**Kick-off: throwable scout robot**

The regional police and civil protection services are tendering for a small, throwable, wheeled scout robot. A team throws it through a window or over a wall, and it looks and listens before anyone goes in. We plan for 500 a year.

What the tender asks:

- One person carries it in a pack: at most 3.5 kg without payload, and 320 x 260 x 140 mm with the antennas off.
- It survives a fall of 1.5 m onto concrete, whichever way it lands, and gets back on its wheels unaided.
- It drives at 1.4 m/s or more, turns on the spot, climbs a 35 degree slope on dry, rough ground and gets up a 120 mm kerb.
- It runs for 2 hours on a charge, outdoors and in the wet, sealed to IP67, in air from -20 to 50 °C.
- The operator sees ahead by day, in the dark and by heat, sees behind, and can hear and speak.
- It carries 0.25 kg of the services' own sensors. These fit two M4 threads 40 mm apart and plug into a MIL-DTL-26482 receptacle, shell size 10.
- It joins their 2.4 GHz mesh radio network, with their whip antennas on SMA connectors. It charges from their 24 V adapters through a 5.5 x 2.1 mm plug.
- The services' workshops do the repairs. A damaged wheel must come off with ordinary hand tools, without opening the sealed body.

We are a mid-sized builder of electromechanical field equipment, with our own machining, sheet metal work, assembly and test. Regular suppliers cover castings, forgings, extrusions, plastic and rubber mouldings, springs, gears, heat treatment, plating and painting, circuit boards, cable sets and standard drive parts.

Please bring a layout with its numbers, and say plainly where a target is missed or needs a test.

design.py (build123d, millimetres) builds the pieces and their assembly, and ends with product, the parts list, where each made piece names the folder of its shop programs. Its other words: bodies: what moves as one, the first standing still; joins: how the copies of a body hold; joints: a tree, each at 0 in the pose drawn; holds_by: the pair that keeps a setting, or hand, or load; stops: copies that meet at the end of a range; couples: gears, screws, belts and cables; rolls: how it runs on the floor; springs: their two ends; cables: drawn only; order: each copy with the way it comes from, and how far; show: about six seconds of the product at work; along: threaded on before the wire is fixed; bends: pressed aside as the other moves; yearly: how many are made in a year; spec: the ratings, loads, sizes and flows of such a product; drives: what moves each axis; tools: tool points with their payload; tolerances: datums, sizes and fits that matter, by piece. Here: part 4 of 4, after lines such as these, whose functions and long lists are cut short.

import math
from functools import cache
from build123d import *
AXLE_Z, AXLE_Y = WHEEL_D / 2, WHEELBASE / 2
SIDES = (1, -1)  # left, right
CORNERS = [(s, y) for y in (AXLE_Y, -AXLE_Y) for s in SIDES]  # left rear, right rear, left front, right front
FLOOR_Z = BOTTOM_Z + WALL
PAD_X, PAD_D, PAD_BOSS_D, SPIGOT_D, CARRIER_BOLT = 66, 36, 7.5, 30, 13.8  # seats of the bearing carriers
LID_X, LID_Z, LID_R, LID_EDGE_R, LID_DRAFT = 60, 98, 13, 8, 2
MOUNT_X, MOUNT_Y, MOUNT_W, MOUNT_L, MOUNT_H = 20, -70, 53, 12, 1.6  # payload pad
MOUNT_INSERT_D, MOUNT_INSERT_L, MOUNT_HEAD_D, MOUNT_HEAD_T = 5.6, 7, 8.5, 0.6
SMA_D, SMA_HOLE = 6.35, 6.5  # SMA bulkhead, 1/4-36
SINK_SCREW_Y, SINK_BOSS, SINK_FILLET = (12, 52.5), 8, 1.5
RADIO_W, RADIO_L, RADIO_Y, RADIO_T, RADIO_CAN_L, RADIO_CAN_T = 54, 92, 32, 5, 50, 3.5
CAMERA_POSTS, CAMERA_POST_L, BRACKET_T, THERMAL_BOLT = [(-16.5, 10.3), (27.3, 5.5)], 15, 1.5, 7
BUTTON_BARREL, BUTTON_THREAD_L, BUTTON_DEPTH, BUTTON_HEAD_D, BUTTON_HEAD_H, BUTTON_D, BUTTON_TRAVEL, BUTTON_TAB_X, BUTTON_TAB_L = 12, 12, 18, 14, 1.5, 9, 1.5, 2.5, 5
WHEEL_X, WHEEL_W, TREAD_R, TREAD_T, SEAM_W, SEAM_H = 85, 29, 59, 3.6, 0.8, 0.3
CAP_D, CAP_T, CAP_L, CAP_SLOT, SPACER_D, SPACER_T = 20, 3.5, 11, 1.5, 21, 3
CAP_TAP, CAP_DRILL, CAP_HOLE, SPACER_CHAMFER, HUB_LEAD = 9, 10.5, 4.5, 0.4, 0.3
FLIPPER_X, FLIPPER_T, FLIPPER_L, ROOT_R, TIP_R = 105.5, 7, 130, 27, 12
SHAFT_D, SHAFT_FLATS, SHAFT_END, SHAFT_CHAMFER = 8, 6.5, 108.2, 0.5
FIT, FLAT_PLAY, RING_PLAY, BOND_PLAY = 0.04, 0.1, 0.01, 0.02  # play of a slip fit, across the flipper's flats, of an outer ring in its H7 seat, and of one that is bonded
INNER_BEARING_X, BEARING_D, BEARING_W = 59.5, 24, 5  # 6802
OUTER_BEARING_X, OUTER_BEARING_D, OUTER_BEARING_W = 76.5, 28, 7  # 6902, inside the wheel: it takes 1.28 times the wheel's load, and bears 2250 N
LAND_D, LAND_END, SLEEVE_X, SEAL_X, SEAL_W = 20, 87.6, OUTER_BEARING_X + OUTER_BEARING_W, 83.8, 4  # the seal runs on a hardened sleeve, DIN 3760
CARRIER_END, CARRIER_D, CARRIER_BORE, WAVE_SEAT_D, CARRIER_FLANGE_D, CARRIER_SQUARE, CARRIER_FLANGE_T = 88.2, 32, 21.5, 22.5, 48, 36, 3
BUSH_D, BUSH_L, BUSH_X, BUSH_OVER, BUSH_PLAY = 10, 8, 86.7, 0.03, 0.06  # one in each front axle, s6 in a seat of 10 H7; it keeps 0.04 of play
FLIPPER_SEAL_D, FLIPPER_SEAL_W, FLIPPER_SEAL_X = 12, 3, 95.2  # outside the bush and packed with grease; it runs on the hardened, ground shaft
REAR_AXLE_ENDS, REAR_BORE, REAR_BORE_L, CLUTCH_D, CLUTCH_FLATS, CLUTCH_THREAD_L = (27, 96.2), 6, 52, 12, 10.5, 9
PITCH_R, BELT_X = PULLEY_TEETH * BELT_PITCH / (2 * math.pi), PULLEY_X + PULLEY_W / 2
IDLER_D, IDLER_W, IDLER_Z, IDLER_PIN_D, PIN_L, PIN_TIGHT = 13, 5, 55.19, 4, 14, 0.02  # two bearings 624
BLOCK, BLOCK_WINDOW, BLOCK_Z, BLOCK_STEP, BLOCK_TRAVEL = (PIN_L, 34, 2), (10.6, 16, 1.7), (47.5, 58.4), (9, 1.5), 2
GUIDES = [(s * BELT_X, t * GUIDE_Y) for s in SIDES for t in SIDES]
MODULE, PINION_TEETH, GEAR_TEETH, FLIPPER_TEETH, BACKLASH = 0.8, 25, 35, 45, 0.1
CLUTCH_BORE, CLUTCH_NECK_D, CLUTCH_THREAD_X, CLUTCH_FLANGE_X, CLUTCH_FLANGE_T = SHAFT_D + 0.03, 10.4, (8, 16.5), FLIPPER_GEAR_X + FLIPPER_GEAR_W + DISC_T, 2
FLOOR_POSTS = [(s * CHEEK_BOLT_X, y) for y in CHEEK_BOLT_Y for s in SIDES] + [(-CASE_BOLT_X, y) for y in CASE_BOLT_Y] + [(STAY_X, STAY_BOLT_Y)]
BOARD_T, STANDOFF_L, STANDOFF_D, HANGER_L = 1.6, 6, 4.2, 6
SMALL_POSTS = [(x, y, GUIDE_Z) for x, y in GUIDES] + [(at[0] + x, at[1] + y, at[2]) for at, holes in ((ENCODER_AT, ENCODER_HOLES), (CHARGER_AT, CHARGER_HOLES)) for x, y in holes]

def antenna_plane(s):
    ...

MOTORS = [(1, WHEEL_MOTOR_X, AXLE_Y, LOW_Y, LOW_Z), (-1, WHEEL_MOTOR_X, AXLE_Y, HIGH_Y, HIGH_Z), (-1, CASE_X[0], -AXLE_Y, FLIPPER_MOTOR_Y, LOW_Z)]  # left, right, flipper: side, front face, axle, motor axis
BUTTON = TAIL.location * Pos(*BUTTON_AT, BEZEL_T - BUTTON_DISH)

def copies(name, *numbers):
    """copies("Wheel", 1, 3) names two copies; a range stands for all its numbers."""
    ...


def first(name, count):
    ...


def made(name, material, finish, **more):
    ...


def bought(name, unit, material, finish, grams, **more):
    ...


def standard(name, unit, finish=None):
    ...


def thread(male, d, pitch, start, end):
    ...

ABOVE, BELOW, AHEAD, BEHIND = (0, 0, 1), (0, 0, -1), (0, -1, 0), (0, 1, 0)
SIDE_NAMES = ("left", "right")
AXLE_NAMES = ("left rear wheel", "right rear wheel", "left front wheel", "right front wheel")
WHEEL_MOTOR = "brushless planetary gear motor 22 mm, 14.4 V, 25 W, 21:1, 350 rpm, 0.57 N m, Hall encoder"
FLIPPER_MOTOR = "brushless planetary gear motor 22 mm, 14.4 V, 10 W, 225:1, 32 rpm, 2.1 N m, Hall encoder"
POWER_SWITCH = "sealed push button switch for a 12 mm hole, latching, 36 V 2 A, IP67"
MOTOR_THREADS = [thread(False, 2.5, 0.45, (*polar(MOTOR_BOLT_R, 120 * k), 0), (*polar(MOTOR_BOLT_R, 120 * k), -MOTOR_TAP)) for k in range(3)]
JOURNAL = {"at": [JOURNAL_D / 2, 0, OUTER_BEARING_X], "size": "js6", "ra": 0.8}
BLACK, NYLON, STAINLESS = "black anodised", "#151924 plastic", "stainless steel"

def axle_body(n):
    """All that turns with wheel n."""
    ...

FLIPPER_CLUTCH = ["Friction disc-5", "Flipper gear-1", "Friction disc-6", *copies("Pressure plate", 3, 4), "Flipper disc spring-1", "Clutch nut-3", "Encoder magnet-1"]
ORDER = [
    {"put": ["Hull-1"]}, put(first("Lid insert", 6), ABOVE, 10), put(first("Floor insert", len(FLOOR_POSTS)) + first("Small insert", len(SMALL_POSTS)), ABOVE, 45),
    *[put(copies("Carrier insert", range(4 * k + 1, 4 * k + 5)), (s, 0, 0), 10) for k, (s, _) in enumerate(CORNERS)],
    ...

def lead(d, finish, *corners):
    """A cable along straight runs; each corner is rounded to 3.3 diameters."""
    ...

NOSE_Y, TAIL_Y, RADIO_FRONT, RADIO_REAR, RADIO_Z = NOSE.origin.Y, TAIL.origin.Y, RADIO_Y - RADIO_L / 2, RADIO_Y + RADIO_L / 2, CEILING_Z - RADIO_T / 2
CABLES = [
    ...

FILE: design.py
    *[lead(1.4, "brown plastic", tuple(antenna_plane(s).from_local_coords((-3 * s, 0, -6.8))), (29.5 * s, -55.5, 91.5), (24 * s, -20, 91.5), (24 * s, RADIO_FRONT, 91.5)) for s in SIDES]]

product = {
    "name": "Throwable four-wheeled scout robot with flippers",
    "yearly": 500,
    "pieces": {
        **made("Hull", "PA6-GF30", NYLON), **made("Lid", "PA6-GF30", NYLON), **made("Heat sink", "aluminium 6061-T6", BLACK),
        **made("Nose bezel", "aluminium 6061-T6", BLACK), **made("Tail bezel", "aluminium 6061-T6", BLACK), **made("Camera bracket", "aluminium 5052-H32", "aluminium"),
        **made("Wheel", "TPU", "black rubber"), **made("Wheel hub", "aluminium 7075-T6", "aluminium"),
        **made("Flipper", "PA6-GF30", "#1c1b22 plastic"), **made("Flipper driver", "aluminium 7075-T6", "aluminium"), **made("Flipper buffer", "TPU", "black rubber"),
        **made("Hub cap", "stainless steel 303", STAINLESS, threads=[thread(True, 4, 0.7, (0, 0, -1.5), (0, 0, -CAP_L))]), **made("Cap spacer", "aluminium 6061-T6", BLACK),
        **made("Bearing carrier", "aluminium 7075-T6", BLACK), **made("Front axle", "aluminium 7075-T6", "aluminium"),
        **made("Rear axle", "aluminium 7075-T6", "aluminium", threads=[thread(False, 4, 0.7, (0, 0, REAR_AXLE_ENDS[1]), (0, 0, REAR_AXLE_ENDS[1] - CAP_TAP)),
                                                                       thread(True, CLUTCH_D, 1, (0, 0, REAR_AXLE_ENDS[0]), (0, 0, REAR_AXLE_ENDS[0] + CLUTCH_THREAD_L))]),
        **made("Thrust sleeve", "aluminium 7075-T6", "aluminium"), **made("Seal sleeve", "stainless steel 420", STAINLESS),
        **made("Flipper shaft", "hardened shaft steel", STAINLESS,  # the stainless grade of ground shafting, X46Cr13
               threads=[thread(False, 4, 0.7, (0, 0, s * SHAFT_END), (0, 0, s * (SHAFT_END - CAP_TAP))) for s in SIDES]),
        **made("Pulley", "aluminium 7075-T6", "aluminium"), **made("Back plate", "stainless steel 304", STAINLESS), **made("Pressure plate", "stainless steel 304", STAINLESS),
        **made("Friction disc", "phosphor bronze", "bronze"), **made("Pinion", "alloy steel 42CrMo4", "blackened steel"), **made("Wheel gear", "alloy steel 42CrMo4", "blackened steel"),
        **made("Flipper pinion", "alloy steel 42CrMo4", "blackened steel"), **made("Flipper gear", "alloy steel 42CrMo4", "blackened steel"),
        **made("Clutch hub", "stainless steel 303", STAINLESS, threads=[thread(True, CLUTCH_D, 1, *[(0, 0, x) for x in CLUTCH_THREAD_X])]),
        **made("Left motor plate", "aluminium 6061-T6", "aluminium"), **made("Right motor plate", "aluminium 6061-T6", "aluminium"),
        **made("Flipper gearbox", "aluminium 6061-T6", "aluminium"), **made("Motor stay", "aluminium 6061-T6", "aluminium"),
        **made("Tensioner block", "aluminium 6061-T6", "aluminium"), **made("Tensioner spring", "spring steel", "steel"), **made("Battery deck", "aluminium 5052-H32", "aluminium"),
        **{name: entry for pad in ("pad", "end pad", "top pad") for name, entry in made(f"Battery {pad}", "foam", "dark grey foam").items()}, **made("Battery side pad", "rubber", "black rubber"),
        **made("Socket gasket", "silicone", "black rubber"),
        **{name: entry for board in ("Motor", "Power", "Charger", "Application", "Light", "Encoder") for name, entry in made(f"{board} board", "FR4", "green plastic").items()},
        **bought("Wheel gear motor", WHEEL_MOTOR, "steel", "steel", 120, threads=MOTOR_THREADS), **bought("Wheel motor shaft", WHEEL_MOTOR, "steel", "steel", 4),
        **bought("Flipper gear motor", FLIPPER_MOTOR, "steel", "steel", 115, threads=MOTOR_THREADS), **bought("Flipper motor shaft", FLIPPER_MOTOR, "steel", "steel", 4),
        **{f"{name} {ring} ring": {"bought": f"BEARING {size}"} for name, size in (("Axle bearing", 6802), ("Wheel bearing", 6902), ("Gearbox bearing", 6802), ("Idler", 624)) for ring in ("inner", "outer")},
        **bought("Wave washer", "wave spring washer for bearing 6001, 27.6 x 23 x 0.3, 40 N", "spring steel", "bright steel", 0.43, flexible=True),
        **bought("Shaft seal", "rotary shaft seal 20 x 28 x 4, type AS, nbr", "rubber", "black rubber", 2.3),
        **bought("Flipper seal", "rotary shaft seal 8 x 12 x 3, type G, nbr", "rubber", "black rubber", 0.3),
        **standard("Carrier O-ring", "ORING 27x1.5"), **standard("Radio screw O-ring", "ORING 6x1.5"),
        **bought("Lid O-ring", "O-ring 199 x 1.5, NBR, 50 Shore A", "rubber", "black rubber", 1.4),  # soft, so that the lid bows only 0.1 between its screws
        **bought("Bezel O-ring", "O-ring 56 x 1.5, NBR, 50 Shore A", "rubber", "black rubber", 0.4),  # soft, for the hull's bar over the port gives way
        **bought("Heat sink O-ring", "O-ring 73 x 1.5, NBR, 50 Shore A", "rubber", "black rubber", 0.5),  # soft, for only two screws hold the heat sink down
        **bought("Timing belt", "timing belt HTD 3M, 3 mm pitch, 9 wide, endless, 390 long, 130 teeth", "rubber", "black rubber", 7.7, flexible=True),
        **bought("Flipper bush", "plain bush 8 x 10 x 8, sintered bronze, oil-filled", "bronze", "bronze", 1.6),
        **bought("Circlip", "shaft circlip DIN 471 15 x 1, groove 14.3 x 1.1", "stainless spring steel 301", STAINLESS, 0.7, flexible=True),
        **bought("Disc spring", "disc spring DIN 2093 B, 25 x 12.2 x 0.9, 870 N", "spring steel 51CrV4", "blackened steel", 2.64, flexible=True),
        **bought("Flipper disc spring", "disc spring DIN 2093 A, 25 x 12.2 x 1.5, 2.05 high, 2900 N", "spring steel 51CrV4", "blackened steel", 4.4),
        **standard("Clutch nut", "ISO4035 M12x1"),
        **bought("Encoder magnet", "ring magnet 15 x 10 x 5, magnetised across, for the absolute encoder", "neodymium", "nickel", 3.7),
        **bought("Battery", "lithium-ion battery pack 4S1P 21700, 14.4 V 5 Ah 72 Wh, 15 A, cells for discharge from -20 to 80 C, with protection, balancing and two thermistors", "lithium-ion cells", "#2450a0 plastic", 300),
        **bought("Radio module", "mesh radio module with video and sound encoder, 14.4 V 8 W, -40 to 85 C, two coaxial antenna ports", "aluminium", "aluminium", 75,
                 threads=[thread(False, 3, 0.5, (0, y - RADIO_Y, 0), (0, y - RADIO_Y, -RADIO_T)) for y in SINK_SCREW_Y]),
        **bought("Thermal pad", "thermal gap pad 52 x 39 x 1, 3 W/mK", "silicone", "pink rubber", 5.5),
        **bought("Motor plate thermal pad", "thermal gap pad 7 x 22 x 2, 6 W/mK, self-adhesive", "silicone", "pink rubber", 0.9),
        **bought("Bridge thermal pad", "soft thermal gap pad 16 x 16 x 5.5, 3 W/mK, self-adhesive", "silicone", "pink rubber", 4),
        **bought("Antenna", "spring-mounted whip antenna 2.4 GHz, SMA", "plastic", "#2a2b30 plastic", 28, threads=[thread(False, SMA_D, 0.706, (0, 0, 2.2), (0, 0, 8))]),
        **bought("Antenna bulkhead", "SMA bulkhead jack, right angle, sealed", "brass", "brass", 4.5, threads=[thread(True, SMA_D, 0.706, (0, 0, 7), (0, 0, -1))]),
        **bought("Bulkhead nut", "thin panel nut 1/4-36, hexagon 7.9, 1.8 thick, brass", "brass", "brass", 0.4, threads=[thread(False, SMA_D, 0.706, (0, 0, 0), (0, 0, 1.8))]),
        **bought("Positioning antenna", "GNSS receiver in a sealed dome antenna, M8 stud, 5 V", "plastic", "#26282d plastic", 8, threads=[thread(True, 8, 0.75, (0, 0, -1), (0, 0, -5.6))]),
        **bought("Dome nut", "thin panel nut M8x0.75, hexagon 10, 2 thick, brass", "brass", "nickel", 0.7, threads=[thread(False, 8, 0.75, (0, 0, 0), (0, 0, 2))]),
        **bought("Payload socket", "circular flange receptacle MIL-DTL-26482, shell size 10, 6 contacts, 5 A", "aluminium", "nickel", 11),
        **bought("Dust cap", "push-on dust cap for shell size 10", "LDPE", "#e8d820 plastic", 2),
        **bought("Power switch", POWER_SWITCH, "stainless steel 304", STAINLESS, 5, threads=[thread(True, BUTTON_BARREL, 0.75, (0, 0, 0), (0, 0, -BUTTON_THREAD_L))]),
        **bought("Power button", POWER_SWITCH, "stainless steel 304", STAINLESS, 0.8),
        **bought("Power switch nut", "thin panel nut M12x0.75, hexagon 14, 3 thick, brass", "brass", "nickel", 1.1, threads=[thread(False, BUTTON_BARREL, 0.75, (0, 0, 0), (0, 0, 3))]),
        **bought("Microphone", "waterproof electret microphone capsule 9.7 x 4.5, IP67, -44 dB", "aluminium", "black paint", 0.6),
        **bought("Thermal camera", "thermal camera core 21 x 21, 5 V 0.5 W", "aluminium", "black paint", 12,
                 threads=[thread(False, 2, 0.4, (s * THERMAL_BOLT, -s * THERMAL_BOLT, 0), (s * THERMAL_BOLT, -s * THERMAL_BOLT, 4.5)) for s in SIDES]),
        **bought("Colour camera", "colour camera module 1080p, M8 x 0.5 barrel, 5 V 0.6 W", "aluminium", "black plastic", 3, threads=[thread(True, 8, 0.5, (0, 0, 0), (0, 0, 5.5))]),
        **bought("Speaker", "waterproof micro speaker 11 x 15, 8 ohm 0.7 W", "plastic", "black plastic", 1.5),
        **bought("Glass window", "sapphire glass window 9 x 1", "glass", "clear", 0.25), **bought("Thermal window", "germanium window 15 x 1, coated", "germanium", "#b4bcd4 paint", 1),
        **standard("Charging socket", "JACK 5.5x2.1"), **bought("Charging socket plug", "rubber sealing plug for a 5.5 socket, with pull tab and strap", "rubber", "black rubber", 0.8),
        **bought("Pressure vent", "membrane vent plug M8 x 1, IP67", "PA6", "black plastic", 1, threads=[thread(True, 8, 1, (0, 0, 0), (0, 0, -7))]),
        **bought("Cable clip", "nylon P-clip 2 mm, 6 wide, M2.5", "PA6", "black plastic", 0.1), **bought("Deck clip", "nylon P-clip 3.2 mm, 6 wide, M2.5", "PA6", "black plastic", 0.15),
        **bought("Trunk clip", "nylon P-clip 4.8 mm, 6 wide, M2.5", "PA6", "black plastic", 0.2), **standard("Trunk standoff", "STANDOFF M2.5x10"),
        **bought("Tensioner guide", "round spacer M2.5 x 9, bore 2.7, outside 4, stainless", "stainless steel 303", STAINLESS, 0.5), **standard("Tensioner set screw", "ISO4026 M3x5"),
        **bought("Payload insert", "flanged, knurled brass heat-set insert M4 x 7", "brass", "brass", 0.9, threads=[thread(False, 4, 0.7, (0, 0, 0), (0, 0, -MOUNT_INSERT_L))]),
        **bought("Hanger standoff", "hexagon standoff M2.5 x 6, female-female, 5 across flats", "brass", "brass", 0.8, threads=[thread(False, 2.5, 0.45, (0, 0, 0), (0, 0, HANGER_L))]),
        **bought("Camera standoff", "hexagon standoff M2.5 x 15, male-female, 5 across flats", "aluminium", "aluminium", 0.9,
                 threads=[thread(False, 2.5, 0.45, (0, 0, 0), (0, 0, 7)), thread(True, 2.5, 0.45, (0, 0, CAMERA_POST_L), (0, 0, CAMERA_POST_L + 4))]),
        **{name: {"bought": "INSERT M3x4"} for name in ("Lid insert", "Carrier insert", "Bezel insert", "Floor insert")},
        **standard("Small insert", "INSERT M2.5x4"), **standard("Deck standoff", "STANDOFF M2.5x6"), **standard("Idler pin", "ISO2338 4x14"), **standard("Cross pin", "ISO2338 3x14"),
        **standard("Wheel motor screw", "ISO10642 M2.5x6"), **standard("Flipper motor screw", "ISO7380 M2.5x6"),
        **standard("Motor plate screw", "ISO7380 M3x10"), **standard("Gearbox screw", "ISO10642 M3x8"), **standard("Long deck screw", "ISO4762 M3x30"),
        **standard("Bezel screw", "ISO4762 M3x5", "dark grey steel"), **standard("Tensioner screw", "ISO7045 M2.5x12"), **standard("Deck clip screw", "ISO7045 M2.5x5"),
        **standard("Carrier screw", "ISO10642 M3x8", STAINLESS), **standard("Lid screw", "ISO10642 M3x8", "dark grey steel"), **standard("Radio screw", "ISO10642 M3x16", "dark grey steel"),
        **standard("Hanger screw", "ISO10642 M2.5x5", "dark grey steel"), **standard("Clip screw", "ISO10642 M2.5x6", "dark grey steel"), **standard("Deck screw", "ISO7380 M3x6"),
        **standard("Board screw", "ISO7045 M2.5x5"), **standard("Bracket screw", "ISO7045 M2.5x5"), **standard("Application board screw", "ISO7045 M2.5x4"),
        **standard("Socket screw", "ISO7045 M2.5x8", STAINLESS), **standard("Light screw", "ISO7045 M2x5"), **standard("Camera screw", "ISO7045 M2x5"),
        **standard("Socket nut", "ISO4032 M2.5"), **standard("Clip nut", "ISO4032 M2.5")},
    "bodies": {
        "hull": ["Hull-1"], **{name: axle_body(n) for n, name in enumerate(AXLE_NAMES, 1)},
        "flippers": ["Flipper shaft-1", "Cross pin-1", "Clutch hub-1", "Gearbox bearing inner ring-1", "Circlip-5", *FLIPPER_CLUTCH,
                     *first("Flipper", 2), *first("Flipper driver", 2), *copies("Cap spacer", 3, 4), *copies("Hub cap", 3, 4)],
        "left motor": ["Wheel motor shaft-1", "Pinion-1"], "right motor": ["Wheel motor shaft-2", "Pinion-2"], "flipper motor": ["Flipper motor shaft-1", "Flipper pinion-1", "Gearbox bearing inner ring-2"],
        **{f"{side} tensioner": [f"Tensioner block-{n}", f"Idler pin-{n}", *copies("Idler inner ring", n, n + 2), *copies("Tensioner set screw", 2 * n - 1, 2 * n)] for n, side in enumerate(SIDE_NAMES, 1)},
        **{f"{side} idler": copies("Idler outer ring", n, n + 2) for n, side in enumerate(SIDE_NAMES, 1)}, "power button": ["Power button-1"]},
    # Every screw and nut, the clutch nuts and hub caps too, is set with medium thread lock.
    "joins": [
        # The knurled inserts are melted in, and the standoffs clinch themselves into the deck
        *[[name, "Hull-1", "press"] for name in first("Lid insert", 6) + first("Carrier insert", 16) + first("Bezel insert", 8) + first("Floor insert", len(FLOOR_POSTS)) + first("Small insert", len(SMALL_POSTS))],
        *[[name, "Lid-1", "press"] for name in first("Payload insert", 2)], *[[name, "Battery deck-1", "press"] for name in first("Deck standoff", 10) + first("Trunk standoff", 2)],
        *[[f"Wheel-{n}", f"Wheel hub-{n}", "overmould"] for n in range(1, 5)], *[[f"Flipper-{n}", f"Flipper driver-{n}", "overmould"] for n in (1, 2)],
        *[[f"Shaft seal-{n}", f"Bearing carrier-{n}", "press"] for n in range(1, 5)],
        *[[f"{name}-{n}", axle, how] for n, axle in enumerate(first("Rear axle", 2) + first("Front axle", 2), 1)
          for name, how in (("Axle bearing inner ring", "press"), ("Wheel bearing inner ring", "press"), ("Seal sleeve", "glue"))],
        *[[f"Flipper {name}-{n}", f"Front axle-{n}", "press"] for name in ("bush", "seal") for n in (1, 2)], ["Cross pin-1", "Flipper shaft-1", "press"],
        *[[f"Pinion-{n}", f"Wheel motor shaft-{n}", "glue"] for n in (1, 2)], ["Flipper pinion-1", "Flipper motor shaft-1", "glue"], ["Encoder magnet-1", "Clutch hub-1", "glue"],
        ["Gearbox bearing inner ring-1", "Clutch hub-1", "press"], ["Gearbox bearing inner ring-2", "Flipper pinion-1", "press"],
        *[[name, "Flipper gearbox-1", "glue"] for name in first("Gearbox bearing outer ring", 2)],
        *[[name, f"Idler pin-{n}", "press"] for n in (1, 2) for name in (f"Tensioner block-{n}", *copies("Idler inner ring", n, n + 2))],
        *[[name, "Hull-1", "glue"] for name in ["Battery pad-1", *first("Battery side pad", 4)]], *[[name, "Battery-1", "glue"] for name in first("Battery end pad", 2)],
        *[[name, "Battery deck-1", "glue"] for name in first("Battery top pad", 2) + first("Bridge thermal pad", 3)],
        *[[f"Motor plate thermal pad-{n}", f"{side.title()} motor plate-1", "glue"] for n, side in enumerate(SIDE_NAMES, 1)], ["Microphone-1", "Lid-1", "glue"],
        *[[f"Glass window-{n}", "Nose bezel-1" if n < 3 else "Tail bezel-1", "glue"] for n in range(1, 5)], ["Thermal window-1", "Nose bezel-1", "glue"], ["Speaker-1", "Nose bezel-1", "glue"],
        # What passes through a wall inside its seal is bedded in a sealant that stays soft, and can be undone
        *[[name, "Lid-1", "glue"] for name in first("Hanger screw", 3) + first("Clip screw", 3) + ["Positioning antenna-1"]],
        *[[name, "Heat sink-1", "glue"] for name in first("Radio screw", 2)], *[[name, "Payload socket-1", "glue"] for name in first("Socket screw", 4)],
        ["Charging socket-1", "Tail bezel-1", "glue"], ["Colour camera-1", "Nose bezel-1", "glue"], ["Colour camera-2", "Tail bezel-1", "glue"],  # the cameras are turned upright, then bonded
        ["Dust cap-1", "Payload socket-1", "press"], ["Charging socket plug-1", "Charging socket-1", "press"]],
    "joints": [
        *[{"name": name, "type": "hinge", "on": "hull", "moves": name, "at": [s * WHEEL_X, y, AXLE_Z], "axis": [1, 0, 0]} for name, (s, y) in zip(AXLE_NAMES, CORNERS)],
        {"name": "flippers", "type": "hinge", "on": "hull", "moves": "flippers", "at": [0, -AXLE_Y, AXLE_Z], "axis": [1, 0, 0]},
        *[{"name": name, "type": "hinge", "on": "hull", "moves": name, "at": [s * x, y, z], "axis": [1, 0, 0]} for name, (s, x, _, y, z) in zip(("left motor", "right motor", "flipper motor"), MOTORS)],
        *[joint for side, s, lock in zip(SIDE_NAMES, SIDES, (1, 3)) for joint in (
            {"name": f"{side} tensioner", "type": "slide", "on": "hull", "moves": f"{side} tensioner", "at": [s * BELT_X, 0, BLOCK_Z[0]], "axis": [0, 0, 1], "range": [-BLOCK_TRAVEL, BLOCK_TRAVEL],
             "holds_by": [f"Tensioner set screw-{lock}", f"Tensioner guide-{lock}"]},
            {"name": f"{side} idler", "type": "hinge", "on": f"{side} tensioner", "moves": f"{side} idler", "at": [s * BELT_X, 0, IDLER_Z], "axis": [1, 0, 0]})],
        {"name": "power button", "type": "slide", "on": "hull", "moves": "power button", "at": list(BUTTON.position), "axis": list(AHEAD), "range": [0, BUTTON_TRAVEL]}],
    "stops": [{"joint": f"{side} tensioner", "at": way * BLOCK_TRAVEL, "between": [f"Tensioner block-{n}", stop]} for n, side in enumerate(SIDE_NAMES, 1)
              for way, stop in ((-1, "Hull-1"), (1, f"Tensioner screw-{2 * n}"))],
    "springs": [{"copy": f"Tensioner spring-{k + 1}", "from": ["hull", [x, y, FLOOR_Z]], "to": [f"{SIDE_NAMES[k // 2]} tensioner", [x, y, BLOCK_Z[0]]]} for k, (x, y) in enumerate(GUIDES)],
    "bends": [[f"Timing belt-{n}", name] for n in (1, 2) for name in copies("Idler outer ring", n, n + 2)],
    "couples": [
        *[couple for n, side in enumerate(SIDE_NAMES, 1) for couple in (
            {"follows": f"{side} motor", "drive": f"{side} rear wheel", "ratio": -GEAR_TEETH / PINION_TEETH, "between": [f"Pinion-{n}", f"Wheel gear-{n}"]},
            {"follows": f"{side} front wheel", "drive": f"{side} rear wheel", "between": [f"Pulley-{n + 2}", f"Pulley-{n}"], "belt": f"Timing belt-{n}"},
            {"follows": f"{side} idler", "drive": f"{side} rear wheel", "between": [f"Idler outer ring-{n}", f"Pulley-{n}"], "belt": f"Timing belt-{n}", "crossed": True})],
        {"follows": "flipper motor", "drive": "flippers", "ratio": -FLIPPER_TEETH / PINION_TEETH, "between": ["Flipper pinion-1", "Flipper gear-1"]}],
    "drives": [
        *[{"joint": AXLE_NAMES[n - 1], "by": [f"Wheel gear motor-{n}", f"Wheel motor shaft-{n}"], "rated": 0.75, "peak": 1.5, "speed": 1500} for n in (1, 2)],
        {"joint": "flippers", "by": ["Flipper gear motor-1", "Flipper motor shaft-1"], "rated": 3.5, "peak": 5, "speed": 105}],
    "rolls": {"along": [0, -1, 0], "wheels": [[name, f"Wheel-{n}"] for n, name in enumerate(AXLE_NAMES, 1)]},
    "tools": [{"on": "Lid-1", "at": [0, MOUNT_Y, LID_Z + MOUNT_H], "payload_kg": 0.25}],
    "tolerances": {
        "Bearing carrier": {"general": "ISO 2768-mK", "datums": [[CARRIER_SQUARE / 2 - 1, 0, PAD_X], [(SPIGOT_D - FIT) / 2, 0, PAD_X - 1]],
                            "features": [{"at": [0, 0, x + BEARING_W / 2], "size": "H7", "position": 0.02, "ra": 0.8} for x in (INNER_BEARING_X, OUTER_BEARING_X)]},
        "Rear axle": {"general": "ISO 2768-mK", "features": [JOURNAL]},
        "Front axle": {"general": "ISO 2768-mK", "features": [JOURNAL, {"at": [0, 0, BUSH_X + BUSH_L / 2], "size": "H7"}, {"at": [0, 0, FLIPPER_SEAL_X + FLIPPER_SEAL_W / 2], "size": "H8"}]},
        "Seal sleeve": {"general": "ISO 2768-mK", "features": [{"at": [LAND_D / 2, 0, SEAL_X + SEAL_W / 2], "size": "h8", "ra": 0.4}]},
        "Flipper shaft": {"general": "ISO 2768-mK", "features": [{"at": [0, t * (SHAFT_FLATS - FLAT_PLAY) / 2, s * FLIPPER_X], "place": 0.03} for s in SIDES for t in SIDES]}},
    "cables": CABLES,
    "order": ORDER,
    "show": [{"move": {"roll": 300}, "seconds": 1.5}, {"move": {"flippers": 70}, "seconds": 1}, {"light": True, "seconds": 0.5}, {"move": {"flippers": -135}, "seconds": 2}, {"move": {"roll": 0, "flippers": 0}, "seconds": 1.5}],
    "spec": {"grams": 2920, "size": [230, None, None], "volts": 14.4, "watts": 36, "run_hours": 2, "ip": 67, "use": "outdoor, wet", "celsius": [-20, 50], "drop_mm": 1500,
             "loads": [*[{"on": f"Wheel hub-{n}", "newtons": 1600, "way": ABOVE, "at": [WHEEL_X, CORNERS[n - 1][1], AXLE_Z]} for n in (1, 3)], {"joint": "flippers", "newton_metres": 5}]},  # the 1600 N are that fall's brief knock on all four wheels
}
